Hi, I'd like you to take on the gait trainer for the hospital research groups in our walking trials. It's a pair of powered legs with driven hips, knees and ankles, hung from a mobile patient lift that a therapist can wheel to the patient. We'll build about 40 a year. It's a mid-priced machine: cost matters, but not more than safe, repeatable trials.

Patients weigh up to 100 kg, are 1.65 to 1.85 m tall and 330 to 400 mm across the hips. I want 90 degrees of hip flexion and 25 back, 90 at the knee, 25 each way at the ankle, all at 180 deg/s, and enough torque to hold the heaviest patient's leg straight out for a moment. The legs should swing out 10 degrees for strapping in. One foot must take 1000 N. The groups bring their own cuffs (two M5 screws, 30 mm apart, 350 N) and want joint torque and heel and toe contact logged. The hook's safe load is 150 kg, exoskeleton included, with 800 mm of lift. In walking it should float 70 mm up and down and pull 300 to 600 N at mid-travel, machine weight included.

Fully loaded with its legs spread, it mustn't tip forwards on a 10 degree slope. With them shut it has to pass a 950 mm gap. Ceilings are 2.5 m; keep the whole thing under 75 kg. It should run an hour without a mains lead, below 60 V. Any stop button halts legs and lift, a power cut must not let the patient sag, and staff must be able to free the legs and lower the patient without main power. We have a normal medical-equipment workshop with machining, welding and assembly, plus outside suppliers for castings, mouldings, composites, printing, sheet and tube work, coatings and electronics.

The designer's answer:

**1. The straight leg sizes the hip**

A 100 kg user's leg weighs about 10 kg (thigh), 4.65 kg (shank) and 1.45 kg (foot). Held level, with the thigh set at 430 mm and the shank at 405, it asks 9.81 × (10 × 0.185 + 4.65 × 0.604 + 1.45 × 0.933) = 59 N m of the hip. The machine's own leg brings that to about 104 N m. The knee needs about 30 N m in the same pose.

At the hook, 150 kg is 1470 N.

**2. A motor on every joint**

Moving the ankle drive up to the knee would save the hip about 2 kg × 9.81 × 0.405 m = 8 N m. Its belt or rods would then have to cross a shank that changes length by 80 mm. I keep each drive on its own axis.

**3. One kind of drive, six times**

- The motor gives 0.75 N m at 3500 rpm. Through 100 to 1, at three quarters efficiency, that is 56 N m and 210 deg/s.
- The size 20 strain wave gear allows 107 N m of repeated peak. The hip uses all of it; knee and ankle are held to 98.
- A planetary gear would bring backlash: one degree at the hip moves the ankle 835 × tan 1° = 15 mm.
- A crossed roller bearing, 40 × 65 × 10, carries the output and its tilting moment.
- A spring-applied brake of 1.3 N m holds 130 N m at the joint when power fails.
- Two dogs on the hub meet polyurethane-faced lugs behind the seal, where no finger reaches. Hip and knee ranges are lopsided, so those carriers are handed; the ankle's ±30 degrees lets one slide serve both sides.

**4. Links that change length**

Printed nylon shells alone would be some forty times softer than aluminium, and moulds for structural carbon don't pay at 40 machines. So a milled 7075 spine carries the load and nylon shells cover it. The 40 × 10 mm neck sees 107,000 / 2670 = 40 MPa at hip peak, its ribs left out.

A slide clamps in each spine with two M6 screws: thigh 400 to 465 mm, shank 385 to 465 mm. The clamp's nut is also the cuff block, so cuff force goes straight into metal.

**5. A pelvis that adjusts in width**

A one-piece frame would fit one hip width. Two bent 6061 tubes, 30 × 3, slide in slit clamps in a 7075 bridge instead. Hip peak bends a tube to 107,000 / 1565 = 68 MPa. A padded band and belt hold the user on the hip axes.

Free pivots give 14 degrees outward at the hip and 10 degrees of roll at the ankle. A pin locks the hip's pivot for walking.

**6. A foot that rolls**

Standing load goes down through footplate, carrier, rockers and treads to the floor, not through the leg. Curved rockers under heel and toe let the foot roll, with force films in beds behind their treads.

At 98 N m the toe pushes 98 / 0.196 = 500 N. The carrier's 12 mm keel sees about 80 MPa at its grooved root. Lifting 1000 N on the toes would need 196 N m, so the ankle assists push-off; it doesn't replace the calf.

**7. A boom instead of a lifting column**

A column would need 800 mm of stroke and sliding guides good for 1470 N × 0.83 m = 1.2 kN m. A boom turns a 300 mm actuator stroke into about 910 mm at the hook. The actuator needs about 4.8 kN plus the boom's weight; it gives 8 kN and locks itself.

- Mast, 40 × 80 × 2, S355: 1470 × 880 / 9740 = 133 MPa in the plain section.
- Boom, 30 × 60 × 2.5, S355: about 160 MPa beyond the actuator.
- The mast's cheeks pass through the cross member and, with two bulkheads, keep it square. Its wall is 4 mm, as its cut-outs would be too weak at 2.5.
- The lift's legs spread 0 to 17 degrees. Their toe castors stand 1075 mm from the pivots, as 1005 would be too short for the slope. Outrigger castors stand 10 mm clear of the floor, so they catch a tilt without unloading the braked castors.

**8. Relief that follows the walk**

A fixed hook would jerk the user at each step. A sprung crank gives 80 mm of float, and its knob sets 270 to 670 N at mid-travel. The price of one compact spring is a force that grows with travel: at the softest setting from about 90 to 440 N.

**9. Power, looms and stops**

The legs run from a 48 V, 6 Ah battery in the back case; the lift keeps its own 24 V supply. Looms run inside the links, cross each joint near its axis, and pay out length changes from a loop. Strain gauges on each output arm give joint torque.

Stop buttons on case, pendant and lift each open two chains, one for the legs' power and one for the lift. A reserve battery frees all six brakes while a button is held, and a collar on the actuator lowers the user by hand.

**Making 40 a year**

- Turned and drilled in jigs: gear and motor housings (6061), hubs (7075), shafts (303 stainless). Bearing seats are cut in one chucking where they must align.
- Milled 7075: spines, slides, hip and ankle arms, sole carriers, bridge. Pockets are open to the cutter.
- Nylon powder printing: shells, covers, cases, rockers. No tooling, and bosses and loom ways cost nothing extra.
- Laser-cut: lugs, cheeks, links, footplates, treads. Brackets are bent afterwards.
- Lift frame: sawn or bent steel tube and a cross member folded from 4 mm plate of a cold-forming S355, welded and powder coated. Pin holes are reamed through both plates after welding.
- Bought: motors, gears, brakes, bearings, encoders, batteries, actuator, lift control box, castors, pendant.

**Assembly and service**

1. Build motor and gear units, join them, then add brake and board.
2. Screw each drive to its slide or hip arm; fit the output arm.
3. Lay in the looms, clamp the slides, close the shells.
4. Build the feet and pin them to the ankle arms; plug in the looms and cover the knee and ankle drives.
5. Set the tubes in the bridge; add case, band and links; hang the legs and cover the hip drives.
6. Weld and coat the lift frames, bolt up mast and legs with shims, then fit boom, actuator and relief.
7. Hang the exoskeleton, calibrate, test every stop and the hand lowering, and run the gait empty.

Covers come off with two screws for access to a board. The lift's legs unbolt for transport.

**Check against the brief**

- Volume: met, no piece needs a mould or a stamping die.
- Users: met, 1.63 to 1.89 m and hips 318 to 408 mm. A shorter thigh would run its body into the knee drive.
- Ranges and speed: met, hip 105/30, knee 105, ankle 30 each way, 210 deg/s.
- Leg held straight out: not shown with the thigh at 430 mm and the shank at 405, as 104 of 107 N m, for moments only, rests on a machine leg that has yet to be weighed. Missed for the tallest users, about 114 N m at the longest settings: the brake holds it, but the gear's limit keeps the motor from reaching it. The hip needs a size 25 gear of the same ratio, good for over 150 N m, in a bigger housing, for which the top of the thigh must be cut back. Housing, hub, hip arm and cover have to be worked out anew round it; the model below doesn't have it yet, and that holds up its release.
- Swing outward: met, 14 degrees.
- 1000 N on a foot: met standing flat; under 1 MPa on the heel tread's 16 × 64 mm wide part alone. On the toes the drive gives only 98 of the 196 N m. For the buyer: can every user's calf bear the rest? If not, the ankle needs a drive of twice the torque.
- Cuffs: M5 pattern met. 350 N on a thigh cuff: met with the leg hanging, 350 × 0.279 = 98 of the hip's 107 N m; missed with it raised, as the machine's own leg takes up to 45; the bigger gear bears that, but 143 / 75 = 1.9 N m is close to the motor's peak of 2.1, and the longest settings ask a little more: to be tested. It also takes a stronger brake, as 143 N m is over the present 130, and a drive board set for about 18 A instead of 13.7. On a shank cuff alone: missed, as 350 × 0.665 = 233 N m is more than the hip can hold; thigh cuff or floor must share it. For the buyer: must the hip hold it alone, or only the cuff's mounting? Clamp grip to be tested.
- Logging: torque gauges and sole films fitted; accuracy to be tested.
- 150 kg: met by calculation; proof load to be tested. The cross member's cut-outs are the weak spot. With a 2.5 mm wall they would see about 245 MPa by estimate, 510 / 245 = 2.1 against breaking, where patient supports need 2.5. The 4 mm wall brings them to 245 × 2.5 / 4 = 153 MPa, and its cold-forming steel breaks at 430 or more: 430 / 153 = 2.8.
- Lift and float: met, about 910 mm, and 80 mm with 270 to 670 N.
- 10 degree slope: not shown at full load, as about 10.3 degrees by estimate, once play and spring count, is too close to call. Play and sag must be measured and a tilt test passed before release; if it falls short, the leg tubes must grow. Toe castors 1005 mm from the pivots would give 8.8. They need 2250 × (tan 10° − tan 8.8°) = 48 mm more, even with all the weight at the top; at 1075 mm they stand 70 × cos 17° = 67 mm further forward, and the longer tubes' sag takes back about 0.1 degree.
- 950 mm gap: met, about 830 mm with castors turned out.
- Ceiling: met, about 2.25 m with the boom fully up.
- Mass: to be weighed. The budget is 61 kg; heavier lift steel may take it to 69, and the bigger hip drives, some 2 kg, to about 71 of the 75 allowed.
- One hour: to be tested; 288 Wh allows a mean of 288 W.
- Below 60 V: met on charge, at 54.6 V. Above 56 V a 12 ohm resistor takes braking energy, 56² / 12 = 261 W; the peak in hard braking is to be tested.
- Stops, power cut, release and lowering: provided; to be tested on every machine.
- Cost: not costed; it needs a priced parts list, and a limit from the buyer to hold it against.

Fatigue of bridge and keel, and motor heat under the covers, also remain to be tested.

design.py (build123d, millimetres) builds the pieces and their assembly, and ends with product, the parts list, where each made piece names the folder of its shop programs. Its other words: bodies: what moves as one, the first standing still; joins: how the copies of a body hold; joints: a tree, each at 0 in the pose drawn; flexible: thin and springy; stops: copies that meet at the end of a range; loops: pins that close a linkage; couples: gears, screws, belts and cables; springs: their two ends; cables: drawn only; order: each copy with the way it comes from, and how far; show: about six seconds of the product at work; slings: cloth or cord fast to two bodies; carries: the load of its use; yearly: how many are made in a year; spec: the ratings, loads, sizes and flows of such a product; drives: what moves each axis; tools: tool points with their payload. Part 1 of 5:

FILE: design.py
"""Lower limb rehabilitation exoskeleton, hung from its patient lift.

Leg pieces are drawn about their joint: Z along the axis, outward from the leg's inner face, Y up the leg, X fore and aft.
"""
import functools
import math
from collections import defaultdict, namedtuple

from build123d import *


# ---- Skeleton and pose
THIGH, SHANK = 430, 405
LEG_X, HIP_Z = 218, 1150  # inner face of a leg from the middle; hip axis over the floor
THIGH_SETTING, SHANK_SETTING, WIDTH_SETTING = (-30, 35), (-20, 60), (-25, 20)  # users of 1.63 to 1.89 m; each side, for hips 318 to 408 wide
HIP_RANGE, KNEE_RANGE, ANKLE_RANGE = (-30, 105), (-5, 105), (-30, 30)  # flexion counts positive
ADDUCTION, ABDUCTION, ANKLE_ROLL = 1, 14, 10  # the passive axes
POSE = {"left": (1, 1, -8), "right": (0, -1, -8)}  # hip, knee, ankle
LIMB_KG, LIMB_CENTRE, LIMB_Z = {"Thigh": 10, "Shank": 4.65, "Foot": 1.45}, 0.43, -80  # the leg of a 100 kg user
SPREAD, SPREAD_MOST = {"left": 14, "right": 17}, 17  # legs of the lift
SIDES = {"left": 1, "right": -1}

# ---- Materials
AL6061, AL7075, AL5052 = "aluminium 6061-T6", "aluminium 7075-T6", "aluminium 5052-H32"
S235, S355, SHAFT_STEEL, STAINLESS = "mild steel S235", "structural steel S355", "stainless steel 303", "stainless steel 304"
NYLON, RUBBER, FOAM, SPRING_STEEL = "PA12", "rubber", "foam", "spring steel"

# ---- Threads and fits. Socket screws are of class 10.9 or better; those in tapped metal get thread locker, but for the links' clamp screws.
PITCH = {3: 0.5, 4: 0.7, 5: 0.8, 6: 1, 8: 1.25, 10: 1.5, 12: 1.75, 16: 2}
CLEAR = {3: 3.4, 4: 4.5, 5: 5.5, 6: 6.6, 8: 9, 10: 11, 12: 13, 16: 17}
SINK = 2.24  # ISO 10642 head over thread diameter
BOND, SLIP, LEAD_IN, EDGE_BREAK, CORNER_R = 0.04, 0.02, 0.4, 0.3, 6.5
TIGHT, NIP = 0.02, 0.04  # of a dowel's hole; the output bearing's seats are faced that much narrower than its rings measure
PILOT, SCREW_WAY = 2.2, 3.2  # for 2.9 tapping screws in nylon

# ---- Drive: bought parts
RATIO, RATED, PEAK, SPEED = 100, 56, 98, 210  # N m and degrees a second at the joint; the gear passes three quarters of the motor's torque
HIP_PEAK = 107  # the gear's repeated peak, at 13.7 A; the leg of a 100 kg user and the machine's own, held straight out, ask 104
ROLLER_D, ROLLER_OD, ROLLER_B, ROLLER_PITCH, ROLLER_RELIEF = 40, 65, 10, 52, 57
SPLINE_OD, SPLINE_B, SPLINE_PCD, TEETH_D = 70, 7.5, 62, 50.8  # strain wave set, size 20
CUP_DEPTH, CUP_BOSS_D, CUP_BOSS_B, CUP_BORE, CUP_PCD, CUP_SCREW = 21.3, 32, 4.3, 16, 24, 5
WAVE_HUB_D, WAVE_B, WAVE_BORE = 21, 12.2, 9
STATOR_OD, STATOR_ID, STACK, END_TURNS = 70, 51, 10, 5
ROTOR_OD, ROTOR_ID, ROTOR_B = 49.8, 40, 14
BALL_D, BALL_OD, BALL_B, BALL_SHOULDER, BALL_LIP = 12, 21, 5, 14.5, 18  # 6801, sealed
SPRING_ID, SPRING_OD, SPRING_T, SPRING_B = 17.4, 20.7, 0.25, 1  # wave washer, as fitted
BRAKE_OD, BRAKE_B, BRAKE_PCD, BRAKE_BORE = 56, 14.5, 50, 8
SEAL_D, SEAL_OD, SEAL_B, SEAL_LIP = 45, 55, 4, 0.3
SCALE_OD, SCALE_B, READER_D = 52, 3, 4  # output encoder
MAGNET_D, MAGNET_B, STANDOFF = 6, 3, 18

# ---- Drive: stations along the axis
ARM_IN, ARM_OUT = 8, 18  # output arm
FLANGE_IN, FLANGE_OUT = 19, 31
COVER_IN, COVER_OUT, HIP_COVER_OUT, ANKLE_COVER_OUT = 42, 140, 146, 147
SEAL_Z, ROLLER_Z, READER_Z, SEAT_Z, SPLIT_Z = 18.7, 29, 42, 65, 68
WALL_Z, STACK_Z, SPIGOT_Z, PLATE_Z, BRAKE_Z = 78, 90, 106, 108, 112
CUP_Z = SEAT_Z - CUP_DEPTH
FRONT_BALL_Z, REAR_BALL_Z = WALL_Z + 1, BRAKE_Z - 1 - SPRING_B - BALL_B
ROTOR_Z = STACK_Z + (STACK - ROTOR_B) / 2
ROTOR_LIP, RETAINER_Z, RETAINER_T = 1, FRONT_BALL_Z + BALL_B, 2
SHAFT_END, MAGNET_Z = BRAKE_Z + BRAKE_B, BRAKE_Z + 13
BOARD_Z, BOARD_T = BRAKE_Z + STANDOFF, 1.6

# ---- Drive: across the axis
HOUSING_D, CUP_ROOM = 82, 54
COVER_D, ANKLE_COVER_D, COVER_WALL = 87, 92, 2.3
HUMP_TOP, ANKLE_HUMP_TOP, HUMP_HALF, HUMP_FOOT = 53, 58, 19, (28, 30)
BEAK = [(-17, 41), (-42, 27), (-64, -4), (-56, -23), (-16, -40)]  # of the left hip's cover
BEAK_FACET, BEAK_SLOPE = -40, 0.7  # where the end face starts to fall toward the beak's tip
VENT_R, VENT_ANGLES = 34, (22, 34, 46, -34, -46, -58)
SEAM, CAP_SEAM = (0.8, 0.5), 6  # width and depth of the seams in covers and shells; that of a cover lies so far from its end

# ---- Drive: screws, stops, board and looms
FLANGE_R, FLANGE_ANGLES = 36.75, range(144, 397, 36)
TIE_R, TIE_ANGLES = 38, range(45, 360, 90)
POST_R, POST_ANGLES = 32, (30, 150, 270)
RETAINER_D, RETAINER_R, RETAINER_ANGLES = 38, 14, (0, 120, 240)  # its screws are reached through the rotor shaft's holes
BRAKE_ANGLES = (90, 210, 330)
SPLINE_ANGLES, CUP_ANGLES = [22.5 * k for k in range(16)], range(0, 360, 45)
ARM_R, ARM_PILOT = 14.5, 12
ARM_SCREW_ANGLES, ARM_DOWEL_ANGLES = (67.5, 112.5, 157.5, 247.5, 292.5, 337.5), (22.5, 202.5)
HOOD_ANGLES, HOOD_SCREW_Z, HOOD_SEAT = (63, 117), 36.5, 44.5
COVER_ANGLES, COVER_SCREW_Z = (205, 335), 47
LEAD_R, LEAD_ANGLES, THERMISTOR_ANGLE, LEAD_STUB = 30, (70, 90, 110), 125, 8
STOP_Z, STOP_R, STOP_PLAY, LUG_RELIEF = 22.5, 30, 0.5, 2.1  # the closed room of the stops, between seal and output bearing
DOG_W, DOG_ROOT, DOG_RELIEF, DOG_FLOOR = 8, 44.6, 2.6, 22.8  # two dogs on the hub; the reliefs keep corners off the buffers
BUFFER, BUFFER_AT = (2, 7, 5.5), 26  # on both faces of each lug; peak torque squeezes a pair by 1.5 degrees
BOARD_R, TAB_HALF, TAB_TOP = 40, 15.5, 50
CAN_R, CAN_ANGLES = 33.6, (248, 292, 316)  # the DC link's capacitors hang under the board, beside the brake
LOOM_SOCKETS, SIGNAL_ANGLES, SIGNAL_R = [(-6, 47.4), (6, 47.4)], (222, 342), 30  # under the board: XT30 for the power, JST PH for the rest
MOTOR_SOCKET, MOTOR_PINS, MOTOR_PLUG, MOTOR_PLUG_Z = (-11, 36), 3.5, 22, BOARD_Z - 2.6  # MR30, lying flat: pitch, mated length, axis
BRAKE_SOCKET, THERMISTOR_SOCKET = (34.5, 3), (-32.5, 6)
READER_SOCKET, GAUGE_SOCKET, SOLE_SOCKET = (-19.5, 27), (19.5, 27), (-32.5, -4)
KEYS = [(3, 10, 1.8, WAVE_BORE, SEAT_Z + 6), (2, 8, 1.2, BRAKE_BORE, BRAKE_Z + 5)]  # DIN 6885: width, length, depth, shaft, middle
LOOM_D, LOOM_Y, LOOM_Z, LOOM_AXIS_Z, LINER_WALL = 5, 47, 6.7, 5, 1

# ---- Slide, hip arm
BAR_HALF, BAR_IN, BAR_OUT, BAR_LOW = 15, 4, 30, 28
GROOVE_W, GROOVE_FLOOR, GROOVE_FLARE, WELL_Y = 14, 11, 4, 34  # the looms' way
WINDOW_HALF, WINDOW_Y, WINDOW_FLOOR = 8.5, (42, 51), 18.5  # passes one loom's plug beside the other loom
STRIP_T, STRIP_SCREWS, TONGUE_HALF = 1.5, [(-11, 48), (11, 48)], 7.5
HIP_BAR_HALF, HIP_BAR_IN, HIP_BAR_TOP, HIP_WAY_D, HIP_WAY_Z = 18, -6, 76, 15, 9
HIP_PIVOT, ROLL_PIVOT = (50, 6), (-46, 5)  # Y, Z
EAR_R, EAR_T, EAR_PLAY, LIMIT_ARM, EAR_WASHER_T = 12, 9, 0.25, 18, 1
RING_SEAT, RING_B = 2, {"Pivot": 12.5, "Limit": 12}  # the rings stand in bored seats, which take their shear
PIVOT_D, PIVOT_SCREW, LIMIT_D, LIMIT_SCREW, BUSH_OD, BUSH_B, LINER_B = 12, 8, 10, 6, 14, 8, 8

# ---- Thigh and shank
Link = namedtuple("Link", "length shoulder bottom tongue screws pad setting bar")  # from the upper axis down; the slide's bar from its own axis up
THIGH_LINK, SHANK_LINK = Link(THIGH, 73, 345, 359, 117, 279, THIGH_SETTING, 215), Link(SHANK, 85, 308, 343, 129, 235, SHANK_SETTING, 240)
CLAMP_Y = [link.length - link.pad for link in (THIGH_LINK, SHANK_LINK)]  # the clamp screws, from the slide's axis
NECK_R, BODY_TOP, TOP_HALF, SHOULDER_HALF, BOTTOM_HALF = 20, 45, 24, 37, 31
BODY_T, ROOF, FACET, BODY_EDGE, SHELL = 42, 0.28, 0.27, 3.5, 2  # roof and facet are slopes
NECK_SLOT, CLIP_Y = 14, -56  # the loom's slot and clip
RIB_IN, RIB_Y, RIB_WAY, RIB_FLARE = 2.5, (-13, -26, -62), 6.5, 12  # two ribs stiffen each neck against the foot's offset load
SHELL_SCREW_X, LOW_SCREW, BOSS_D = 28, (25, 22), 9
PAD, PAD_PITCH, KEY_WAY = (GROOVE_W - 0.1, 52, 7), 30, 6.5  # takes a cuff on two M5 screws, 8 deep
CHANNEL_X, CHANNEL_Z = 1.5, (4, 10)  # the loom is laid into the cuff block from one side
SPINE_IN, SPINE_OUT, SPINE_STEP, SPINE_WEB, SPINE_RIB, SPINE_POCKET = 10, 36, (49, 25, 72), 3, 4, 84
LOOP_TOP, LOOP_Y, LOOP_Z = -78, -108, 12.5  # a loop of the loom, under the spine, pays out the length setting
SPINE_SCREWS = [(0, LOOP_Y + 8), (0, LOOP_Y - 8)]  # their bosses stand inside the loop
GAUGE, GAUGE_AT, ANKLE_GAUGE_AT = (1, 10, 6), (-69, 17.5), (-27, 7.5)  # Y, Z on both flanks of an arm

# ---- Foot
ANKLE_DISC_R, LUG_HALF, LUG_Y, LUG_IN = 26, 18, (-72, -34), -3
ANKLE_WAY_D, FOOT_WAY_D, FOOT_WAY_Z = 12, 6, 8  # the sole sensors' leads bend in the wide way as the foot rolls
SOLE_Y, SOLE_T, CARRIER_T, CARRIER_IN, FOOT_CROTCH = -98, 5, 12, -122, -77
SOLE = [(-80, -85), (-70, -113), (-45, -127), (-8, -128), (40, -122), (82, -130), (125, -141), (165, -142), (202, -127), (224, -98),
        (227, -67), (208, -40), (172, -18), (130, -9), (92, -9), (52, -17), (6, -30), (-38, -42), (-68, -58)]  # forward, outward
KEEL_Y, KEEL_END, KEEL_HALF, KEEL_FILLETS = -80, 165.5, (24, 17), (12, 30)  # the carrier reaches on to the toe rocker
CARRIER_SCREWS = [(x, z) for x in (-18, 18) for z in (-66, -110)] + [(KEEL_END - 8, KEEL_Y + z) for z in (-10, 10)]
CLEVIS_SCREW_X, LEAD_WAY = 15, (6, 4)  # the sensors' leads lie in grooves over the treads: width, depth
STRAP_AT, STRAP_SIZE, STRAP_BAR, STRAP_RAIL, STRAP_CORNER = (105, -75), (86, 144, 36), 14, 7, 3  # length, width, height; for 50 webbing
STRAP_FOOT, STRAP_SCREWS = 29, [(-36, 37), (36, 37)]  # a bracket on each side of the keel
HEEL_AT, HEEL_SIZE, HEEL_SLOT, HEEL_SCREWS = (-83, -85), (44, 36, 60), (18, 42), [(24, -10), (24, 10)]  # width, foot, height
SHEET_T, BEND_R = 3, 3
Rocker = namedtuple("Rocker", "at turn flat half tongue sweep")  # where its curve starts, and its way; lengths; degrees of curve
HEEL_ROCKER, TOE_ROCKER = Rocker((-58, -85), 180, 30, 32, 22, 32), Rocker((196, KEEL_Y), 0, 30, 45, 18, 38)
ROCKER_R, ROCKER_SCREWS, ROCKER_SHOULDER = 47, [(-21, -22), (-21, 22)], 14
TREAD_T, SOLE_PAD_T, FILM, FILM_SWEEP = 3, 1, (15, 25, 0.5), 24  # a film's flat length, width, thickness, and degrees round the curve

# ---- Pelvis
HIP_CROTCH, TUBE_Y, CLEVIS_TOP, CLEVIS_HALF, CLEVIS_IN, CLEVIS_BOLT = 82, 103, 132, 19, 22, 18
CLAMP_PLAY, SLIT, PINCH, PINCH_SEAT, CLEVIS_PINCH = 0.1, 2, 20, (11, 6.5), 6.5  # slit clamps on the tubes; their screws stand PINCH off the axis
SPRING_PIN_D, SPRING_PIN_L, SPRING_PIN_WALL, SPRING_PIN_CHAMFER, SPRING_PIN_SLOT = 6, 40, 1.2, 1.3, 0.72  # ISO 8752
LOCK_AT, LOCK_D, LOCK_GRIP = (72, -8.7), 6, 55  # a pin across the clevis, behind the hip arm, locks abduction for walking
BAND_Y, BAND_H, BAND_R, BAND_SETTING = (-66, 140), 70, 100, 10  # each half of the pelvic band, from its clevis; it is set for depth each way
BAND_END, BAND_STUDS, SPLICE_H, SPLICE_T, SPLICE_RIM = 26, (38, 68), 36, 4, 12  # a slotted plate joins the halves behind the sacrum
CUSHION_T, CUSHION_Y, CUSHION_WINDOW = 15, -45, (70, 16)
BELT, BELT_Y, BELT_SLOT, BELT_BAR, BUCKLE, BUCKLE_BAR = (50, 1.5), -135, (4, 52), 10, (78, 57, 7), 5
TUBE_D, TUBE_WALL, TUBE_R, TUBE_BACK, TUBE_TAIL, KEY_X = 30, 3, 80, 200, 41, 50  # a pin in each tube's tail runs in a slot of the bridge
BRIDGE_EYE, BRIDGE_Y, BRIDGE_H, BRIDGE_WEB, BRIDGE_FILLET = (77, 117), (-29.5, 27), 40, 14, 8.5  # from the middle of the tubes' line
BRIDGE_PINCH_X, BRIDGE_TAPER = (87, 107), 8
RESISTOR, RESISTOR_Y, RESISTOR_SCREW_X, RESISTOR_TAB = (190, 30, 15), -14, 88, (14, 2)  # the braking resistor is cooled by the bridge
CASE, CASE_WALL, CASE_LOW, LID_T = (260, 62, 234), 3, 30, 3  # its floor lies CASE_LOW under the tube's middle
CASE_BOLT, CASE_PAD, CASE_LOOM_X, CASE_LOOM_D, RESISTOR_WAY = (97, 12), 5, 9, 15, (0, -16)
BATTERY, BATTERY_Z = (242, 42, 70), 24
RESERVE, RESERVE_X = (96, 32, 30), -69  # the brake release's own battery
CONTACTOR, CONTACTOR_AT, CONTACTOR_POST = (44, 33, 47), (54, -9), 5
CONTACTOR_FOOT, CONTACTOR_SCREWS, CONTACTOR_POLES, CONTACTOR_PILOT = (64, 3), 53, 22, 3.3  # length and thickness; pitches
MAIN_BOARD, MAIN_BOARD_AT, MAIN_BOARD_POST, MAIN_BOARD_EDGE = (176, 92), (-26, 150), 6, 4
MAIN_BOARD_PROPS = (-26, 39)  # two more posts, on the upper and the lower edge, take the push of the plugs
BATTERY_SOCKET, BATTERY_PLUG, LEG_SOCKETS, LEG_SIGNALS = (-62, -27), 45, [(30, -31), (30, -7)], [(44, -31), (44, -7)]  # on that board
CONTACTOR_SOCKET, COIL_SOCKET, RESERVE_SOCKET, RESISTOR_SOCKET = (-62, -4), (-24, 9), (78, -8), (70, -36)
STOP_SOCKET, PENDANT_SOCKET, LIFT_SOCKET, SWITCH_SOCKET, RELEASE_SOCKET = (-72, 32), (-74, 16), (58, 8), (72, 40), (-14, 40)
CHARGE_SOCKET, INLET_AT, INLET_HOLE = (-54, 38), (20, 44), 12.2  # the charger plugs into a GX12 socket
INLET_D, INLET_BORE, INLET_FLANGE, INLET_FRONT, INLET_BACK, INLET_CUPS, INLET_PINS = 12, 9.6, 15, 9.5, 6.5, 10, [(-2.7, 0), (2.7, 0)]
STOP_AT, STOP_HOLE, ROCKER_AT, ROCKER_HOLE = (85, 34), 22.3, (-80, 44), (19.2, 12.9)
RELEASE_AT, RELEASE_D, GLAND_AT, GLAND_D = (-30, 44), 16, (42, 135), 12  # the button that frees the brakes; a gland in each side
PENDANT, PENDANT_Z, HOLSTER_H, HOLSTER_WALL, HOLSTER_BACK, HOLSTER_SCREWS = (28, 64, 140), 230, 60, 2.5, 9, (12, 48)  # on the left link
HANGER_EYE, HANGER_LUG_T, HANGER_PLAY = 13.5, 4, 0.5
HANGER_Y, HANGER_BAR, HANGER_DROP, LINK_T, LINK_W, LINK_PITCH = 33, (30, 40, 1.5), 65, 6, 26, 30  # the bar clears the head of the tallest user
LINK_SWEEP = (120, 130, 560, 700)  # the links pass behind the shoulders: how far, and from which heights
HARNESS_EYE, HARNESS_EYE_AT, HARNESS_RIM = 14, (35, 6), 16
TAB_T, TAB_PLAY, TAB_LUG, TAB_PINCH, TAB_BOLT = 10, 0.4, (22, 36), 29, 38  # each tab is clamped on the hanger's bar, over its hip
HANGER_OVER = 12  # of the bar beyond the pins that keep the tabs on it

# ---- Lift: base
CROSS, CROSS_Y, CROSS_Z, CROSS_R, CROSS_END_T = (580, 123, 73, 4), 817, 79, 6.5, 2  # length, depth, height, wall
LEG_PIVOT, LEG_PIN_D, LEG_PIN_L, NOTCH_X, NOTCH_R = (261, 780), 20, 80, 236, 4.2  # a spacer under its head takes up the pin's spare length
BULKHEAD_X, BULKHEAD_T, BULKHEAD_ROOM, BULKHEAD_HOLE = 231, 2, 0.8, 40  # one beside each leg's mouth keeps the cross member square
LIGHTENING_D, LIGHTENING_X = 80, (78, 178)  # holes in its underside, which also vent and drain it
FITTED, LEG_SLEEVE, TUBE_SLEEVE = 0.2, (16, 3), (20, 3.5)  # play of fitted bolts; tubes that carry a bolt's grip through a hollow section
WELD_CHAMFER = 1.5
CHEEK_ROOM, MAST_SHIM_W = 1, 36  # mast and legs go between their cheeks with room; shims to suit take it up
LEG, LEG_Z, KNUCKLE_WALL = (30, 60, 2), 86, 4
KNUCKLE, LEVER_S, OUTRIGGER_S, OUTRIGGER_BOLTS = (-30, 128), 108, 62, (14, 42)  # along the leg from its pivot; up from its underside
CHEEK, CHEEK_T, FOLD_BOLTS = (35, 240), 4, [(160, 32), (215, 20)]
LEG_RUN, LEG_TIP_BEVEL, TOE_RUN, TOE_BAR, TOE_WAIST, TOE_CASTOR = (130, 1035), 58, (985, 1089), (20, 35), (10, 16), 1075
CAP_RUN, CAP_W, CAP_H = (995, 1100), 42, 31
OUTRIGGER_T, OUTRIGGER_REACH, OUTRIGGER_BAR, OUTRIGGER_BOSS = 20, 97, 22, 32
OUTRIGGER_LIFT = 10  # its castor only catches a tilt; the load stands on the toes and on the braked castors
QUADRANT_T, QUADRANT_RIM, QUADRANT_SLOT = 3, 18, 11
NECK_SQUARE, NECK_LENGTH, NECK_WAY = 10, 6, 15  # of the clamp's cup square bolt, DIN 603; its neck reaches on into the knuckle
CASTOR_H, WHEEL_D, WHEEL_B, CASTOR_D, TRAIL = 109, 75, 28, 66, 18
REAR_ARM, REAR_X, REAR_CASTOR, REAR_END = (30, 40, 2), 263, 1025, 1045

# ---- Lift: mast and boom
MAST, MAST_Y, MAST_LEAN, MAST_LENGTH = (40, 80, 2), 820, 7, 1635
MAST_BOLTS, FOOT_CHEEK_T = (35, 205), 4
FOOT_TONGUE, FOOT_WINDOW = 110, (76, 45)  # each cheek goes through the cross member's top and stands on its bottom wall
FOOT_TAB, FOOT_LAND = 104, 4  # its tab goes on through that wall; the land for the fillet welds outside both walls
HANDLE_D, HANDLE_WALL, HANDLE_X, HANDLE_R, HANDLE_RUN = 22, 1.5, 203, 100, (950, 1200)
BOX_PILOT, BOX_SCREW_WAY = 3.8, 5.2  # for 4.8 tapping screws
BOX_X, BOX_Y, BOX_RUN, BOX_SCREWS, BOX_STOP = 85, (-45, 55), (360, 636, 770), (348, 783), (20, 515)
BOOM_PIVOT, HEAD_RUN, LUG_T, PIN_D = 1700, (1575, 1724), 5, 12
BOOM, BOOM_RISE, BOOM_STRAIGHT, BOOM_R, BOOM_OVER, SLEEVE_D = (30, 60, 2.5), 28, 400, 300, 25, 20
RAM_FOOT, RAM_HEAD, RAM_RANGE = (-85, 410), (330, -62), (-275, 25)  # on the mast (forward is negative); on the boom; stroke
RAM_TUBE_D, RAM_TUBE_END, RAM_ROD_D, RAM_EYE_B, RAM_MOTOR_D, RAM_MOTOR_AT, RAM_MOTOR_END = 50, 1040, 30, 29.6, 76, (-20, 72), 138
RAM_COLLAR_D, RAM_COLLAR_RUN = 40, (-52, -30)  # turned by hand, it lowers the user without power

# ---- Weight relief. The hanger rides 80 up and down on a sprung bell crank; the knob sets 270 to 670 N at mid-travel.
CRANK_ARM, CRANK_LEVER, CRANK_RISE, CRANK_SWING, CRANK_RIM, CRANK_WEB = 175, 100, 25, 27, 17, 10
POST, POST_H, POST_HOLE = REAR_ARM, 90, 18
ROD_D, ROD_RUN, ROD_THREADS = 12, (30, 355), (35, 185)  # from the crank's pin
ROD_END_L, ROD_END_B, ROD_END_THREAD, THIN_NUT, ROD_WASHER, ROD_BUFFER = 50, 16, 22, 6, 2.5, 5  # rod end M12, ISO 12240-4
COIL_WIRE, COIL_OD, COIL_TURNS, COIL_FREE, COIL_FITTED = 6.3, 50, 14, 230, 175  # 13.7 N/mm; the knob fits it at 219 to 170
CUP_FLANGE, CUP_SPIGOT, CUP_WAY, KNOB = 6, 15, 13, (63, 26, 24)

LOW = (Align.CENTER, Align.CENTER, Align.MIN)
HIGH = (Align.CENTER, Align.CENTER, Align.MAX)
UP, DOWN = (0, 0, 1), (0, 0, -1)
Bore = namedtuple("Bore", "at along d depth fit sink", defaults=("", 0))  # fit: "blind", "pointed", "tap", "blind tap", "ream" or "blind ream"


def polar(r, angle):
    return r * math.cos(math.radians(angle)), r * math.sin(math.radians(angle))


def ring(r, angles):
    return [polar(r, a) for a in angles]


def axial(points, z, along, d, depth, fit="", sink=0):
    return [Bore((x, y, z), along, d, depth, fit, sink) for x, y in points]


def radial(r, angles, z, d, depth, fit=""):
    return [Bore((*polar(r, a), z), (*polar(-1, a), 0), d, depth, fit) for a in angles]


def flanks(half, y, z, d, depth, fit=""):
    """The same hole from both sides, along X."""
    return [Bore((s * half, y, z), (-s, 0, 0), d, depth, fit) for s in (1, -1)]


def drill(bores):
    """Cuts holes in the part that is being built. A blind thread has three pitches of core hole under it."""
    kinds = defaultdict(list)
    for b in bores:
        kinds[b[2:]].append(Plane(b.at, z_dir=b.along))
    for (d, depth, fit, sink), mouths in kinds.items():
        with Locations(*mouths):
            Cylinder(d / 2, depth, align=LOW, mode=Mode.SUBTRACT)
            if fit == "blind tap":
                Cylinder((d - PITCH[d]) / 2, depth + 3 * PITCH[d], align=LOW, mode=Mode.SUBTRACT)
            if fit in ("blind ream", "pointed"):
                core, deep = (d, depth) if fit == "pointed" else (d - 0.2, depth + 0.5)
                Cylinder(core / 2, deep, align=LOW, mode=Mode.SUBTRACT)
                with Locations((0, 0, deep)):
                    Cone(core / 2, 0, 0.3 * core, align=LOW, mode=Mode.SUBTRACT)
            if sink:
                Cone(sink / 2, d / 2, (sink - d) / 2, align=LOW, mode=Mode.SUBTRACT)


def broken(corners):
    """A lathe profile: corners (r, z), or (r, z, chamfer)."""
    out = []
    for k, (r, z, *edge) in enumerate(corners):
        for other in (corners[k - 1], corners[(k + 1) % len(corners)]) if edge else ():
            run = math.dist((r, z), other[:2])
            out.append((r + (other[0] - r) * edge[0] / run, z + (other[1] - z) * edge[0] / run))
        out += [] if edge else [(r, z)]
    return out


def shape(points, plane=Plane.XY, radius=0):
    """A polygon as a sketch; a third number rounds that corner."""
    with BuildSketch(plane) as sketch:
        with BuildLine():
            Polyline(*[p[:2] for p in points], close=True)
        make_face()
        for x, y, r in [(*p, radius)[:3] for p in points]:
            if r:
                fillet(sketch.vertices().sort_by_distance((x, y, 0))[0], r)
    return sketch.sketch


def turned(corners, bores=()):
    with BuildPart() as part:
        revolve(shape(broken(corners), Plane.XZ), Axis.Z)
        drill(bores)
    return part.part


def plate(sketch, thickness, bores=()):
    with BuildPart() as part:
        extrude(sketch, thickness, dir=UP)
        drill(bores)
    return part.part


def tube_corners(d, od, low, high, edge=0):
    return [(d / 2, low), (od / 2, low, edge), (od / 2, high, edge), (d / 2, high)] if edge else [(d / 2, low), (od / 2, low), (od / 2, high),
            (d / 2, high)]


def both(half):
    """An outline from its +X half."""
    return [*half, *[(-x, *rest) for x, *rest in half[::-1]]]


# ================================================================ Drive
R_HOUSING, ROLLER_TOP = HOUSING_D / 2, ROLLER_Z + ROLLER_B
GEAR_HOUSING = [(ROLLER_OD / 2, FLANGE_OUT, LEAD_IN), (R_HOUSING, FLANGE_OUT, LEAD_IN), (R_HOUSING, SPLIT_Z, LEAD_IN),
                (SPLINE_OD / 2, SPLIT_Z, LEAD_IN),
                (SPLINE_OD / 2, SEAT_Z), (CUP_ROOM / 2, SEAT_Z, LEAD_IN), (CUP_ROOM / 2, ROLLER_TOP - NIP), (ROLLER_OD / 2, ROLLER_TOP - NIP)]
CLOCK_PIN = polar(FLANGE_R, 270)
GEAR_HOUSING_HOLES = [*axial(ring(FLANGE_R, FLANGE_ANGLES), FLANGE_OUT, UP, 3, 9, "blind tap"),
                      *axial([CLOCK_PIN], FLANGE_OUT, UP, 3 - TIGHT, 6, "blind ream"),
                      *axial(ring(SPLINE_PCD / 2, SPLINE_ANGLES), SEAT_Z, DOWN, 3, 6, "blind tap"),
                      *axial(ring(TIE_R, TIE_ANGLES), SPLIT_Z, DOWN, 3, 7, "blind tap"),
                      *radial(R_HOUSING, HOOD_ANGLES, HOOD_SCREW_Z, 3, 5.5, "blind tap"),
                      *radial(R_HOUSING, COVER_ANGLES, COVER_SCREW_Z, 3, 7, "blind tap"),
                      *radial(R_HOUSING, [90], READER_Z, READER_D, 15, "ream")]


def make_gear_housing():
    return turned(GEAR_HOUSING, GEAR_HOUSING_HOLES)


DOG_Z, DOG_R = (STOP_Z + STOP_PLAY, ROLLER_Z - STOP_PLAY), STOP_R - STOP_PLAY
OUTPUT_HUB = [(0, ARM_OUT - 4), ((ARM_PILOT - SLIP) / 2, ARM_OUT - 4, LEAD_IN), ((ARM_PILOT - SLIP) / 2, ARM_OUT), (SEAL_D / 2, ARM_OUT, LEAD_IN),
              (SEAL_D / 2, DOG_Z[0]), (DOG_R, DOG_Z[0]), (DOG_R, DOG_Z[1]), (SEAL_D / 2, DOG_Z[1]), (SEAL_D / 2, ROLLER_Z + NIP),
              ((ROLLER_D - SLIP) / 2, ROLLER_Z + NIP), ((ROLLER_D - SLIP) / 2, ROLLER_TOP, LEAD_IN), ((CUP_BORE - SLIP) / 2, ROLLER_TOP),
              ((CUP_BORE - SLIP) / 2, CUP_Z + 4, LEAD_IN), (0, CUP_Z + 4)]
HUB_B = ROLLER_TOP - ARM_OUT
OUTPUT_HUB_HOLES = [*axial(ring(ARM_R, ARM_SCREW_ANGLES), ARM_OUT, UP, 4, 11.5, "blind tap"),
                    *axial(ring(ARM_R, ARM_DOWEL_ANGLES), ARM_OUT, UP, 4 - TIGHT, HUB_B, "ream"),
                    *axial(ring(CUP_PCD / 2, CUP_ANGLES), ROLLER_TOP, DOWN, CUP_SCREW, 10.5, "blind tap")]


def dogs_outline():
    with BuildSketch() as sketch:
        Circle(DOG_ROOT / 2)
        Rectangle(DOG_W, HOUSING_D)
        with GridLocations(DOG_W + 2 * DOG_RELIEF - 0.1, SEAL_D - 1, 2, 2):
            Circle(DOG_RELIEF, mode=Mode.SUBTRACT)
    return sketch.sketch


def make_output_hub():  # its collar is milled away but for the two dogs that meet the stops
    with BuildPart() as part:
        revolve(shape(broken(OUTPUT_HUB), Plane.XZ), Axis.Z)
        with BuildSketch(Plane.XY.offset(DOG_FLOOR)):
            Circle(STOP_R)
            add(dogs_outline(), mode=Mode.SUBTRACT)
        extrude(amount=HUB_B, mode=Mode.SUBTRACT)
        drill(OUTPUT_HUB_HOLES)
    return part.part


CLAMP_DISC = [(CUP_BORE / 2, ROLLER_TOP), (SEAL_D / 2 + 2, ROLLER_TOP), (SEAL_D / 2 + 2, ROLLER_TOP + 1), ((SEAL_D - BOND) / 2, ROLLER_TOP + 1),
              ((SEAL_D - BOND) / 2, CUP_Z - 0.7, 0.3), (CUP_BOSS_D / 2, CUP_Z - 0.7), (CUP_BOSS_D / 2, CUP_Z), (CUP_BORE / 2, CUP_Z, 0.3)]
CLAMP_DISC_HOLES = axial(ring(CUP_PCD / 2, CUP_ANGLES), CUP_Z, DOWN, CLEAR[CUP_SCREW], CUP_Z - ROLLER_TOP)


def make_clamp_disc():  # holds the output bearing's inner ring and carries the encoder ring
    return turned(CLAMP_DISC, CLAMP_DISC_HOLES)


WASHER_RING_T = 2
WASHER_RING = tube_corners(CUP_BORE, CUP_BOSS_D, 0, WASHER_RING_T)
WASHER_RING_HOLES = axial(ring(CUP_PCD / 2, CUP_ANGLES), WASHER_RING_T, DOWN, CLEAR[CUP_SCREW], WASHER_RING_T)


def make_washer_ring():  # under the screws of the flexspline
    return turned(WASHER_RING, WASHER_RING_HOLES)


STATOR_SEAT = (STATOR_OD + BOND) / 2
MOTOR_HOUSING = [(SPLINE_OD / 2, SPLIT_Z, LEAD_IN), (R_HOUSING, SPLIT_Z, LEAD_IN), (R_HOUSING, PLATE_Z, LEAD_IN), (STATOR_SEAT, PLATE_Z, LEAD_IN),
                 (STATOR_SEAT, STACK_Z),
                 (STATOR_OD / 2 - 1, STACK_Z), (STATOR_OD / 2 - 1, FRONT_BALL_Z + BALL_B), (BALL_OD / 2, FRONT_BALL_Z + BALL_B, LEAD_IN),
                 (BALL_OD / 2, FRONT_BALL_Z),
                 (BALL_LIP / 2, FRONT_BALL_Z), (BALL_LIP / 2, WALL_Z), (SPLINE_OD / 2, WALL_Z)]
MOTOR_HOUSING_HOLES = [*axial(ring(TIE_R, TIE_ANGLES), PLATE_Z, DOWN, CLEAR[3], PLATE_Z - SPLIT_Z),
                       *axial(ring(RETAINER_R, RETAINER_ANGLES), WALL_Z, UP, 3, RETAINER_Z - WALL_Z, "tap")]


def make_motor_housing():
    return turned(MOTOR_HOUSING, MOTOR_HOUSING_HOLES)


RETAINER = tube_corners(BALL_LIP, RETAINER_D, 0, RETAINER_T)
RETAINER_HOLES = axial(ring(RETAINER_R, RETAINER_ANGLES), RETAINER_T, DOWN, CLEAR[3], RETAINER_T, sink=3 * SINK)


def make_bearing_retainer():  # with the housing's lip it holds the front bearing against the wave generator's thrust, both ways
    return turned(RETAINER, RETAINER_HOLES)


END_PLATE = [(BALL_OD / 2, SPIGOT_Z, LEAD_IN), (STATOR_OD / 2, SPIGOT_Z, LEAD_IN), (STATOR_OD / 2, PLATE_Z), (R_HOUSING, PLATE_Z, LEAD_IN),
             (R_HOUSING, BRAKE_Z, LEAD_IN),
             (BALL_LIP / 2, BRAKE_Z), (BALL_LIP / 2, BRAKE_Z - 1), (BALL_OD / 2, BRAKE_Z - 1)]
END_PLATE_B = BRAKE_Z - SPIGOT_Z
END_PLATE_HOLES = [*axial(ring(TIE_R, TIE_ANGLES), BRAKE_Z, DOWN, CLEAR[3], BRAKE_Z - PLATE_Z),
                   *axial(ring(LEAD_R, (*LEAD_ANGLES, THERMISTOR_ANGLE)), BRAKE_Z, DOWN, CLEAR[3], END_PLATE_B),
                   *axial(ring(POST_R, POST_ANGLES) + ring(BRAKE_PCD / 2, BRAKE_ANGLES), BRAKE_Z, DOWN, 3, END_PLATE_B, "tap")]


def make_end_plate():
    return turned(END_PLATE, END_PLATE_HOLES)


JOURNAL, JOURNAL_START = (BALL_D + 0.01) / 2, FRONT_BALL_Z + 0.3
SHAFT_START = SEAT_Z + 0.3  # shaft and journal end short, so that one screw clamps wave generator, shim and inner ring
ROTOR_SHAFT = [(0, SHAFT_START), ((WAVE_BORE - SLIP) / 2, SHAFT_START, 0.3), ((WAVE_BORE - SLIP) / 2, JOURNAL_START),
               (JOURNAL, JOURNAL_START, 0.3), (JOURNAL, FRONT_BALL_Z + BALL_B),
               (BALL_SHOULDER / 2, FRONT_BALL_Z + BALL_B), (BALL_SHOULDER / 2, ROTOR_Z - ROTOR_LIP), (ROTOR_ID / 2 + 2, ROTOR_Z - ROTOR_LIP),
               (ROTOR_ID / 2 + 2, ROTOR_Z), ((ROTOR_ID - BOND) / 2, ROTOR_Z),
               ((ROTOR_ID - BOND) / 2, ROTOR_Z + ROTOR_B, LEAD_IN), (BALL_SHOULDER / 2, ROTOR_Z + ROTOR_B), (BALL_SHOULDER / 2, REAR_BALL_Z),
               (JOURNAL, REAR_BALL_Z), (JOURNAL, BRAKE_Z, 0.3),
               ((BRAKE_BORE - BOND) / 2, BRAKE_Z), ((BRAKE_BORE - BOND) / 2, SHAFT_END, 0.3), (0, SHAFT_END)]
ROTOR_SHAFT_HOLES = [Bore((0, 0, SHAFT_START), UP, 3, 9, "blind tap"), Bore((0, 0, SHAFT_END), DOWN, MAGNET_D + 0.05, SHAFT_END - MAGNET_Z, "blind"),
                     *axial(ring(13.5, range(0, 360, 60)), ROTOR_Z + ROTOR_B, DOWN, 10, ROTOR_B + ROTOR_LIP)]


def key_plane(depth, shaft, middle):
    """The floor of a keyway, on the shaft's +Y side."""
    return Plane((0, shaft / 2 - depth, middle), x_dir=UP, z_dir=(0, 1, 0))


def make_rotor_shaft():
    with BuildPart() as part:
        revolve(shape(broken(ROTOR_SHAFT), Plane.XZ), Axis.Z)
        drill(ROTOR_SHAFT_HOLES)
        for width, length, *seat in KEYS:
            with BuildSketch(key_plane(*seat)):
                SlotOverall(length, width)
            extrude(amount=width, mode=Mode.SUBTRACT)
    return part.part


def make_drive_board():  # the tab reaches into the cover's hump, where the looms plug in
    with BuildPart() as part:
        with BuildSketch():
            Circle(BOARD_R)
            Rectangle(2 * TAB_HALF, TAB_TOP, align=(Align.CENTER, Align.MIN))
            with Locations(*ring(POST_R, POST_ANGLES)):
                Circle(1.6, mode=Mode.SUBTRACT)
        extrude(amount=BOARD_T)
    return part.part


def keyhole(d, inset=0.0, beak=False, top=HUMP_TOP):
    """The outline of a drive: a circle, and the hump that takes the looms."""
    hump = both([(HUMP_FOOT[0] - inset, HUMP_FOOT[1] - 2 * inset), (HUMP_HALF - 0.7 * inset, top - inset, 5 - inset)])
    with BuildSketch() as sketch:
        Circle(d / 2)
        add(shape(hump))
        if beak:
            with BuildSketch(mode=Mode.PRIVATE) as nose:
                add(shape([(0, 0), *[(*p, 4) for p in BEAK[:-1]], BEAK[-1]]))
                if inset:
                    offset(amount=-inset)
            add(nose.sketch)
    return sketch.sketch


COVER_HOLES = [*radial(COVER_D / 2, COVER_ANGLES, COVER_SCREW_Z, CLEAR[3], 4), *radial(COVER_D / 2 + 30, COVER_ANGLES, COVER_SCREW_Z, 6.4, 30)]


def cover(d, top, end):
    """A cup over a drive. Its hump slopes down to the end face."""
    slope = Plane((0, d / 2 + 1, end), z_dir=(0, 1, 1.15))
    with BuildPart() as room:
        extrude(Plane.XY.offset(COVER_SCREW_Z + 6) * keyhole(d - 2 * COVER_WALL, COVER_WALL, top=top), end - COVER_SCREW_Z - 8, dir=UP)
        split(bisect_by=slope.offset(-1.5), keep=Keep.BOTTOM)
    with BuildPart() as part:
        extrude(Plane.XY.offset(COVER_IN) * keyhole(d, top=top), end - COVER_IN, dir=UP)
        fillet(part.edges().group_by(Axis.Z)[-1], 2)
        with BuildSketch(Plane.XY.offset(end - CAP_SEAM)):  # the end cap's seam
            Circle(d)
            add(keyhole(d - 2 * SEAM[1], SEAM[1], top=top), mode=Mode.SUBTRACT)
        extrude(amount=SEAM[0], mode=Mode.SUBTRACT)
        split(bisect_by=slope, keep=Keep.BOTTOM)
        add(room.part, mode=Mode.SUBTRACT)
        extrude(Plane.XY.offset(COVER_IN) * keyhole(COVER_D - 2 * COVER_WALL, COVER_WALL), 20, dir=UP, mode=Mode.SUBTRACT)
        drill(COVER_HOLES)
    return part.part


def make_drive_cover():
    return cover(COVER_D, HUMP_TOP, COVER_OUT)


def make_ankle_cover():
    return cover(ANKLE_COVER_D, ANKLE_HUMP_TOP, ANKLE_COVER_OUT)


def make_left_hip_cover():
    start = COVER_IN + 1  # the beak clears the thigh when the hip bends
    facet = Plane((BEAK_FACET, 0, HIP_COVER_OUT), z_dir=(-BEAK_SLOPE, 0, 1))
    with BuildPart() as room:
        extrude(Plane.XY.offset(COVER_SCREW_Z + 6) * keyhole(COVER_D - 2 * COVER_WALL, COVER_WALL, True), HIP_COVER_OUT - COVER_SCREW_Z - 8, dir=UP)
        split(bisect_by=facet.offset(-2), keep=Keep.BOTTOM)
    with BuildPart() as part:
        extrude(Plane.XY.offset(start) * keyhole(COVER_D, beak=True), HIP_COVER_OUT - start, dir=UP)
        chamfer(part.edges().group_by(Axis.Z)[-1], 1.2)
        split(bisect_by=facet, keep=Keep.BOTTOM)
        extrude(Plane.XY.offset(COVER_IN) * keyhole(COVER_D), 1, dir=UP)
        add(room.part, mode=Mode.SUBTRACT)
        extrude(Plane.XY.offset(COVER_IN) * keyhole(COVER_D - 2 * COVER_WALL, COVER_WALL), 20, dir=UP, mode=Mode.SUBTRACT)
        drill(COVER_HOLES)
        with BuildSketch(Plane.XY.offset(HIP_COVER_OUT)):  # vents
            with Locations(*[Pos(*polar(VENT_R, a)) * Rot(0, 0, a) for a in VENT_ANGLES]):
                SlotOverall(10, 3)
        extrude(amount=-3, mode=Mode.SUBTRACT)
    return part.part


LUG_TOP = HUMP_TOP - 1


def slab(x, y, z, radius=0.0, mode=Mode.ADD):
    """Adds or cuts a block between these limits, its corners rounded as seen along Z."""
    extrude(shape([(x[0], y[0]), (x[1], y[0]), (x[1], y[1]), (x[0], y[1])], Plane.XY.offset(z[0]), radius), z[1] - z[0], dir=UP, mode=mode)


def make_hood():  # leads the looms into the cover, over the encoder's reader; its spigot lines the flange's window, and is open to go over them
    with BuildPart() as part:
        with BuildSketch(Plane.XY.offset(FLANGE_OUT)):
            add(keyhole(HOUSING_D - 2, 1))
            Circle(R_HOUSING, mode=Mode.SUBTRACT)
            RectangleRounded(20, 2 * (LUG_TOP - 1.6), 2, mode=Mode.SUBTRACT)
            with Locations((0, 36)):
                Rectangle(HOUSING_D, HOUSING_D, align=(Align.CENTER, Align.MAX), mode=Mode.SUBTRACT)
        extrude(amount=COVER_IN - FLANGE_OUT - 0.2)
        slab((-11, 11), (R_HOUSING + 0.3, LUG_TOP - 1), (FLANGE_OUT, FLANGE_OUT + 1.2))
        for inset, low, mode in ((0.25, WINDOW_Y[0] + 0.25, Mode.ADD), (1.25, BAR_LOW, Mode.SUBTRACT)):
            slab((inset - WINDOW_HALF, WINDOW_HALF - inset), (low, WINDOW_Y[1] - inset), (FLANGE_IN, FLANGE_OUT + 1.2), 3.2 - inset, mode)
        slab((-WINDOW_HALF, WINDOW_HALF), (BAR_LOW, WINDOW_Y[0] + 3.2), (FLANGE_IN, FLANGE_OUT), mode=Mode.SUBTRACT)
        drill([*radial(HOOD_SEAT + 10, HOOD_ANGLES, HOOD_SCREW_Z, 6.2, 10), *radial(HOOD_SEAT, HOOD_ANGLES, HOOD_SCREW_Z, CLEAR[3], 5)])
    return part.part


# ---- Bought parts of the drive
def make_roller_outer():
    p, v, mid = ROLLER_PITCH / 2 + 0.25, 2.7, ROLLER_B / 2
    return turned([(p, 0), (ROLLER_OD / 2, 0, 0.5), (ROLLER_OD / 2, ROLLER_B, 0.5), (p, ROLLER_B), (p, mid + v), (p + v, mid), (p, mid - v)])


def make_roller_inner():  # the row of rollers is one ridge
    p, v, mid = ROLLER_PITCH / 2 - 0.25, 2.7, ROLLER_B / 2
    return turned([(ROLLER_D / 2, 0, 0.5), (p, 0), (p, mid - v), (p + 0.25, mid - v), (p + 0.25 + v, mid), (p + 0.25, mid + v), (p, mid + v),
                   (p, ROLLER_B), (ROLLER_D / 2, ROLLER_B, 0.5)])


def make_circular_spline():
    return turned(tube_corners(TEETH_D + 0.1, SPLINE_OD, 0, SPLINE_B, 0.7), axial(ring(SPLINE_PCD / 2, SPLINE_ANGLES), 0, UP, 3.5, SPLINE_B))


def make_flexspline():
    r, t, low, boss = TEETH_D / 2 - 0.2, 0.6, -CUP_DEPTH, CUP_BOSS_D / 2
    return turned([(CUP_BORE / 2, low), (boss, low), (boss, low + 0.3), (r - 0.3, low + 0.3, 2), (r - 0.3, -t), (r, 0), (r, SPLINE_B),
                   (r - 0.3 - t, SPLINE_B),
                   (r - 0.3 - t, low + 0.3 + t, 1.7), (boss, low + 0.3 + t), (boss, low + CUP_BOSS_B), (CUP_BORE / 2, low + CUP_BOSS_B)],
                  axial(ring(CUP_PCD / 2, CUP_ANGLES), low, UP, CLEAR[CUP_SCREW], CUP_BOSS_B))


def keyway(key, bore, length):
    """Cuts the keyway of a hub."""
    Box(key[0], bore / 2 + key[0] - key[2] + 0.2, length, align=(Align.CENTER, Align.MIN, Align.MIN), mode=Mode.SUBTRACT)


def make_wave_generator():
    r, top = TEETH_D / 2 - 1.25, SPLINE_B - 0.3
    with BuildPart() as part:
        revolve(shape([(WAVE_BORE / 2, 0), (r, 0), (r, top), (r - 2, top), (r - 2, top / 2), (r - 5, top / 2), (r - 5, top), (WAVE_HUB_D / 2, top),
                       (WAVE_HUB_D / 2, WAVE_B), (WAVE_BORE / 2, WAVE_B)], Plane.XZ), Axis.Z)
        keyway(KEYS[0], WAVE_BORE, WAVE_B)
    return part.part


def make_stator():
    with BuildPart() as part:
        Cylinder(STATOR_OD / 2, STACK, align=LOW)
        Hole(STATOR_ID / 2)
        with PolarLocations(STATOR_ID / 2, 18):
            Box(2.4, 1.2, STACK, align=LOW, mode=Mode.SUBTRACT)
    return part.part


def make_windings():
    with BuildPart() as part:
        for low in (-END_TURNS, STACK):
            revolve(shape(broken(tube_corners(STATOR_ID + 2.6, STATOR_OD - 4, low, low + END_TURNS, 1.2)), Plane.XZ), Axis.Z)
        with Locations(*[(x, y, STACK + END_TURNS) for x, y in ring(LEAD_R, LEAD_ANGLES)]):  # the three phase leads
            Cylinder(0.9, LEAD_STUB, align=LOW)
        with Locations((*polar(LEAD_R, THERMISTOR_ANGLE), STACK + END_TURNS)):
            Cylinder(0.6, LEAD_STUB, align=LOW)
    return part.part


def make_rotor():
    with BuildPart() as part:
        Cylinder(ROTOR_OD / 2, ROTOR_B, align=LOW)
        Hole(ROTOR_ID / 2)
        with PolarLocations(ROTOR_OD / 2, 20):  # between the magnets
            Box(5.4, 0.5, ROTOR_B, align=LOW, mode=Mode.SUBTRACT)
    return part.part


def ball_track(r):
    return [(r, BALL_B / 2 - 1), (r + 1, BALL_B / 2), (r, BALL_B / 2 + 1)]


def make_ball_inner():  # the row of balls is one ridge
    return turned([(BALL_D / 2, 0), (7.45, 0), *ball_track(7.45), (7.45, BALL_B), (BALL_D / 2, BALL_B)])


def make_ball_outer():
    return turned([(7.5, 0.3), (BALL_LIP / 2, 0.3), (BALL_LIP / 2, 0), (BALL_OD / 2, 0, 0.3), (BALL_OD / 2, BALL_B, 0.3), (BALL_LIP / 2, BALL_B),
                   (BALL_LIP / 2, BALL_B - 0.3), (7.5, BALL_B - 0.3), *ball_track(7.5)[::-1]])


def make_wave_washer():
    rise = (SPRING_B - SPRING_T) / 2
    rims = [Edge.make_spline([(*polar(d / 2, a), rise + polar(rise, 3 * a)[0]) for a in range(0, 360, 10)], periodic=True)
            for d in (SPRING_ID, SPRING_OD)]
    with BuildPart() as part:
        extrude(Face.make_surface_from_curves(*rims), SPRING_T, dir=UP)
    return part.part

def make_brake_body():  # flange, spacers, armature and coil
    return turned([(7.5, 0), (BRAKE_OD / 2, 0), (BRAKE_OD / 2, BRAKE_B, 0.5), (7.5, BRAKE_B), (7.5, 4.2), (22, 4.2), (22, 1.9), (7.5, 1.9)],
                  axial(ring(BRAKE_PCD / 2, BRAKE_ANGLES), 0, UP, 3.2, BRAKE_B))


def make_brake_disc():
    with BuildPart() as part:
        revolve(shape([(BRAKE_BORE / 2, 0), (7, 0), (7, 2), (21, 2), (21, 4.1), (7, 4.1), (7, 10), (BRAKE_BORE / 2, 10)], Plane.XZ), Axis.Z)
        keyway(KEYS[1], BRAKE_BORE, 10)
    return part.part


def make_key(width, length, *_):
    with BuildPart() as part:
        with BuildSketch():
            SlotOverall(length, width)
        extrude(amount=width)
    return part.part


def make_seal():
    return turned([(SEAL_D / 2 - SEAL_LIP, 2), (SEAL_D / 2 + 2, 0), (SEAL_OD / 2 + 0.15, 0), (SEAL_OD / 2 + 0.15, SEAL_B),
                   (SEAL_OD / 2 - 1.2, SEAL_B), (SEAL_OD / 2 - 1.2, 1.2), (SEAL_D / 2 + 2.4, 1.2), (SEAL_D / 2 - SEAL_LIP, 3.4)])


def make_encoder_ring():
    return turned(tube_corners(SEAL_D, SCALE_OD, 0, SCALE_B))


def make_encoder_reader():
    reach = R_HOUSING - SCALE_OD / 2 - 0.5
    return turned([(0, -reach), ((READER_D - BOND) / 2, -reach), ((READER_D - BOND) / 2, 0), (3, 0), (3, 2), (0, 2)])


def make_magnet():
    return turned(tube_corners(0, MAGNET_D, 0, MAGNET_B, 0.2))


def make_block(size):
    with BuildPart() as part:
        Box(*size, align=LOW)
    return part.part


# ================================================================ Links
FLANGE_B = FLANGE_OUT - FLANGE_IN
# The ends of each joint's range, about Z from straight down
HIP_STOPS = {side: [-s * a for a in HIP_RANGE] for side, s in SIDES.items()}
KNEE_STOPS = {side: [s * a for a in KNEE_RANGE] for side, s in SIDES.items()}
ANKLE_STOPS = ANKLE_RANGE
FLANGE_HOLES = [*axial(ring(FLANGE_R, FLANGE_ANGLES), FLANGE_IN, UP, CLEAR[3], FLANGE_B, sink=3 * SINK),
                *axial([CLOCK_PIN], FLANGE_OUT, DOWN, 3.02, FLANGE_B, "ream")]
ROLLER_LEAD_IN = Bore((0, 0, FLANGE_OUT), DOWN, ROLLER_OD, 1, sink=ROLLER_OD + 2 * EDGE_BREAK)
SLIDE_HOLES = [*FLANGE_HOLES, *axial(STRIP_SCREWS, BAR_IN, UP, 3, 6, "blind tap")]


def beside_arm(angle, along, aside):
    """A point beside an arm that stands at this angle, on the side toward which it has turned."""
    (x, y), (dx, dy) = polar(along, angle - 90), polar(math.copysign(aside, angle), angle)
    return x + dx, y + dy


def flange_outline(z, bar=0):
    with BuildSketch(Plane.XY.offset(z)) as outline:
        add(keyhole(HOUSING_D, 1))
        if bar:
            add(shape(both([(BAR_HALF, 0), (BAR_HALF, bar, 3)])))
        offset(amount=CORNER_R)
        offset(amount=-CORNER_R)
    return outline.sketch


def stop_room(ends):
    """The room in which the hub's dogs swing. The two lugs between end the joint's range; they bear 330 N m, at which the gear jumps its teeth."""
    face, (low, high) = DOG_W / 2 + BUFFER[0], sorted(ends)
    swing = shape([beside_arm(low, 0, face), beside_arm(low, R_HOUSING, face), polar(3 * R_HOUSING, (low + high) / 2 - 90),
                   beside_arm(high, R_HOUSING, face), beside_arm(high, 0, face)])
    corners = [beside_arm(a, DOG_R, face - LUG_RELIEF) for a in ends]
    with BuildSketch() as sketch:
        with PolarLocations(0, 2):
            add(swing)
        Circle(STOP_R, mode=Mode.INTERSECT)
        Circle(SEAL_D / 2 + STOP_PLAY)
        with Locations(*corners, *[(-x, -y) for x, y in corners]):
            Circle(LUG_RELIEF)
    return sketch.sketch


def add_flange(ends, window_floor, bar=0):
    """The flange that carries a drive: it clamps the output bearing, holds the seal and lets the looms through.
    Its face toward the user is smooth: the stops are shut in behind the seal"""
    extrude(flange_outline(FLANGE_IN, bar), FLANGE_B, dir=UP)
    drill([Bore((0, 0, FLANGE_OUT), DOWN, ROLLER_OD, FLANGE_OUT - ROLLER_Z), Bore((0, 0, ROLLER_Z), DOWN, ROLLER_RELIEF, STOP_PLAY),
           Bore((0, 0, SEAL_Z), UP, SEAL_OD, SEAL_B)])
    extrude(Plane.XY.offset(STOP_Z) * stop_room(ends), FLANGE_B, dir=UP, mode=Mode.SUBTRACT)
    slab((-WINDOW_HALF, WINDOW_HALF), WINDOW_Y, (window_floor, FLANGE_OUT), 3.2, Mode.SUBTRACT)


def slide_blank(ends, link):
    low, high = (y + setting for y, setting in zip(CLAMP_Y, link.setting))
    with BuildPart() as part:
        slab((-BAR_HALF, BAR_HALF), (BAR_LOW, link.bar), (BAR_IN, FLANGE_IN), 3)
        add_flange(ends, WINDOW_FLOOR, link.bar)
        slab((-R_HOUSING, R_HOUSING), (LUG_TOP, link.bar), (BAR_OUT, FLANGE_OUT), mode=Mode.SUBTRACT)
        extrude(shape(both([(BAR_HALF, 0), (BAR_HALF, BAR_LOW), (GROOVE_W / 2, BAR_LOW, GROOVE_FLARE), (GROOVE_W / 2, link.bar)])), GROOVE_FLOOR,
                dir=UP, mode=Mode.SUBTRACT)
        slab((-GROOVE_W / 2, GROOVE_W / 2), (WELL_Y, link.bar + 10), (0, FLANGE_IN), 5.2, Mode.SUBTRACT)  # room for the looms and the cuff block
        with BuildSketch(Plane.XY.offset(FLANGE_IN)):  # its ends stop the clamp screws
            with Locations((0, (low + high) / 2)):
                SlotOverall(high - low + 6.1, CLEAR[6], rotation=90)
        extrude(amount=BAR_OUT - FLANGE_IN, mode=Mode.SUBTRACT)
    return part.part


def drilled(blank, bores):
    with BuildPart() as part:
        add(blank)
        drill(bores)
    return part.part


def slide(ends, link):
    return drilled(slide_blank(ends, link), [*SLIDE_HOLES, ROLLER_LEAD_IN])


def make_slide():  # of an ankle
    return slide(ANKLE_STOPS, SHANK_LINK)


def make_left_knee_slide():
    return slide(KNEE_STOPS["left"], THIGH_LINK)


def make_right_knee_slide():
    return slide(KNEE_STOPS["right"], THIGH_LINK)


def hip_arm_blank(ends):
    with BuildPart() as part:
        slab((-HIP_BAR_HALF, HIP_BAR_HALF), (BAR_LOW, HIP_BAR_TOP), (HIP_BAR_IN, FLANGE_IN), 3)
        add_flange(ends, HIP_WAY_Z)
    return part.part


def ring_holes(half, pivot, limit_y):
    """The threads for a clevis's pivot and limit rings, and their seats in both flanks."""
    rings = ((pivot[0], PIVOT_D, PIVOT_SCREW), (limit_y, LIMIT_D, LIMIT_SCREW))
    return ([Bore((half, y, pivot[1]), (-1, 0, 0), screw, 2 * half, "tap") for y, _, screw in rings],
            [seat for y, d, _ in rings for seat in flanks(half, y, pivot[1], d + SLIP, RING_SEAT)])


HIP_THREADS, HIP_SEATS = ring_holes(HIP_BAR_HALF, HIP_PIVOT, HIP_PIVOT[0] + LIMIT_ARM)
HIP_WAY = Bore((0, HIP_BAR_TOP, HIP_WAY_Z), (0, -1, 0), HIP_WAY_D, HIP_BAR_TOP - BAR_LOW, sink=HIP_WAY_D + 2 * LEAD_IN)


def hip_arm(ends):
    return drilled(hip_arm_blank(ends), [*FLANGE_HOLES, HIP_WAY, *HIP_THREADS, *HIP_SEATS, ROLLER_LEAD_IN])


def make_hip_arm():  # the left one
    return hip_arm(HIP_STOPS["left"])


def make_right_hip_arm():
    return hip_arm(HIP_STOPS["right"])


def groove_cover_top(link):
    return link.length + link.setting[0] - link.pad - PAD[1] / 2 - 1


def groove_cover(link):
    return plate(shape(both([(BAR_HALF, BAR_LOW), (BAR_HALF, groove_cover_top(link))]), radius=3), STRIP_T,
                 axial(STRIP_SCREWS, 0, UP, CLEAR[3], STRIP_T))


def make_thigh_groove_cover():
    return groove_cover(THIGH_LINK)


def make_shank_groove_cover():
    return groove_cover(SHANK_LINK)


CUFF_BLOCK_HOLES = [*axial([(0, 0), (0, CLAMP_Y[1] - CLAMP_Y[0])], FLANGE_IN, DOWN, 6, 9.5, "blind tap"),
                    *axial([(0, s * PAD_PITCH / 2) for s in (1, -1)], -PAD[2], UP, 5, 8, "blind tap")]


def cuff_block_blank():
    with BuildPart() as part:
        slab((-PAD[0] / 2, PAD[0] / 2), (-PAD[1] / 2, PAD[1] / 2), (-PAD[2], FLANGE_IN), 2)
    return part.part


def cuff_block_channel():
    with BuildPart() as part:
        add(cuff_block_blank())
        slab((CHANNEL_X, PAD[0]), (-PAD[1], PAD[1]), CHANNEL_Z, mode=Mode.SUBTRACT)
    return part.part


def make_cuff_block():  # the nut of the length clamp; it stands out through the shell and takes the cuff's force into slide and spine
    return drilled(cuff_block_channel(), CUFF_BLOCK_HOLES)


ARM_T = ARM_OUT - ARM_IN
ARM_HOLES = [*axial(ring(ARM_R, ARM_SCREW_ANGLES), ARM_IN, UP, CLEAR[4], ARM_T, sink=4 * SINK),
             *axial(ring(ARM_R, ARM_DOWEL_ANGLES), ARM_OUT, DOWN, 4.02, ARM_T, "ream"),
             Bore((0, 0, ARM_OUT), DOWN, ARM_PILOT, ARM_T, "ream")]


def clamp_screws(link):
    return [(0, y - link.length) for y in CLAMP_Y]
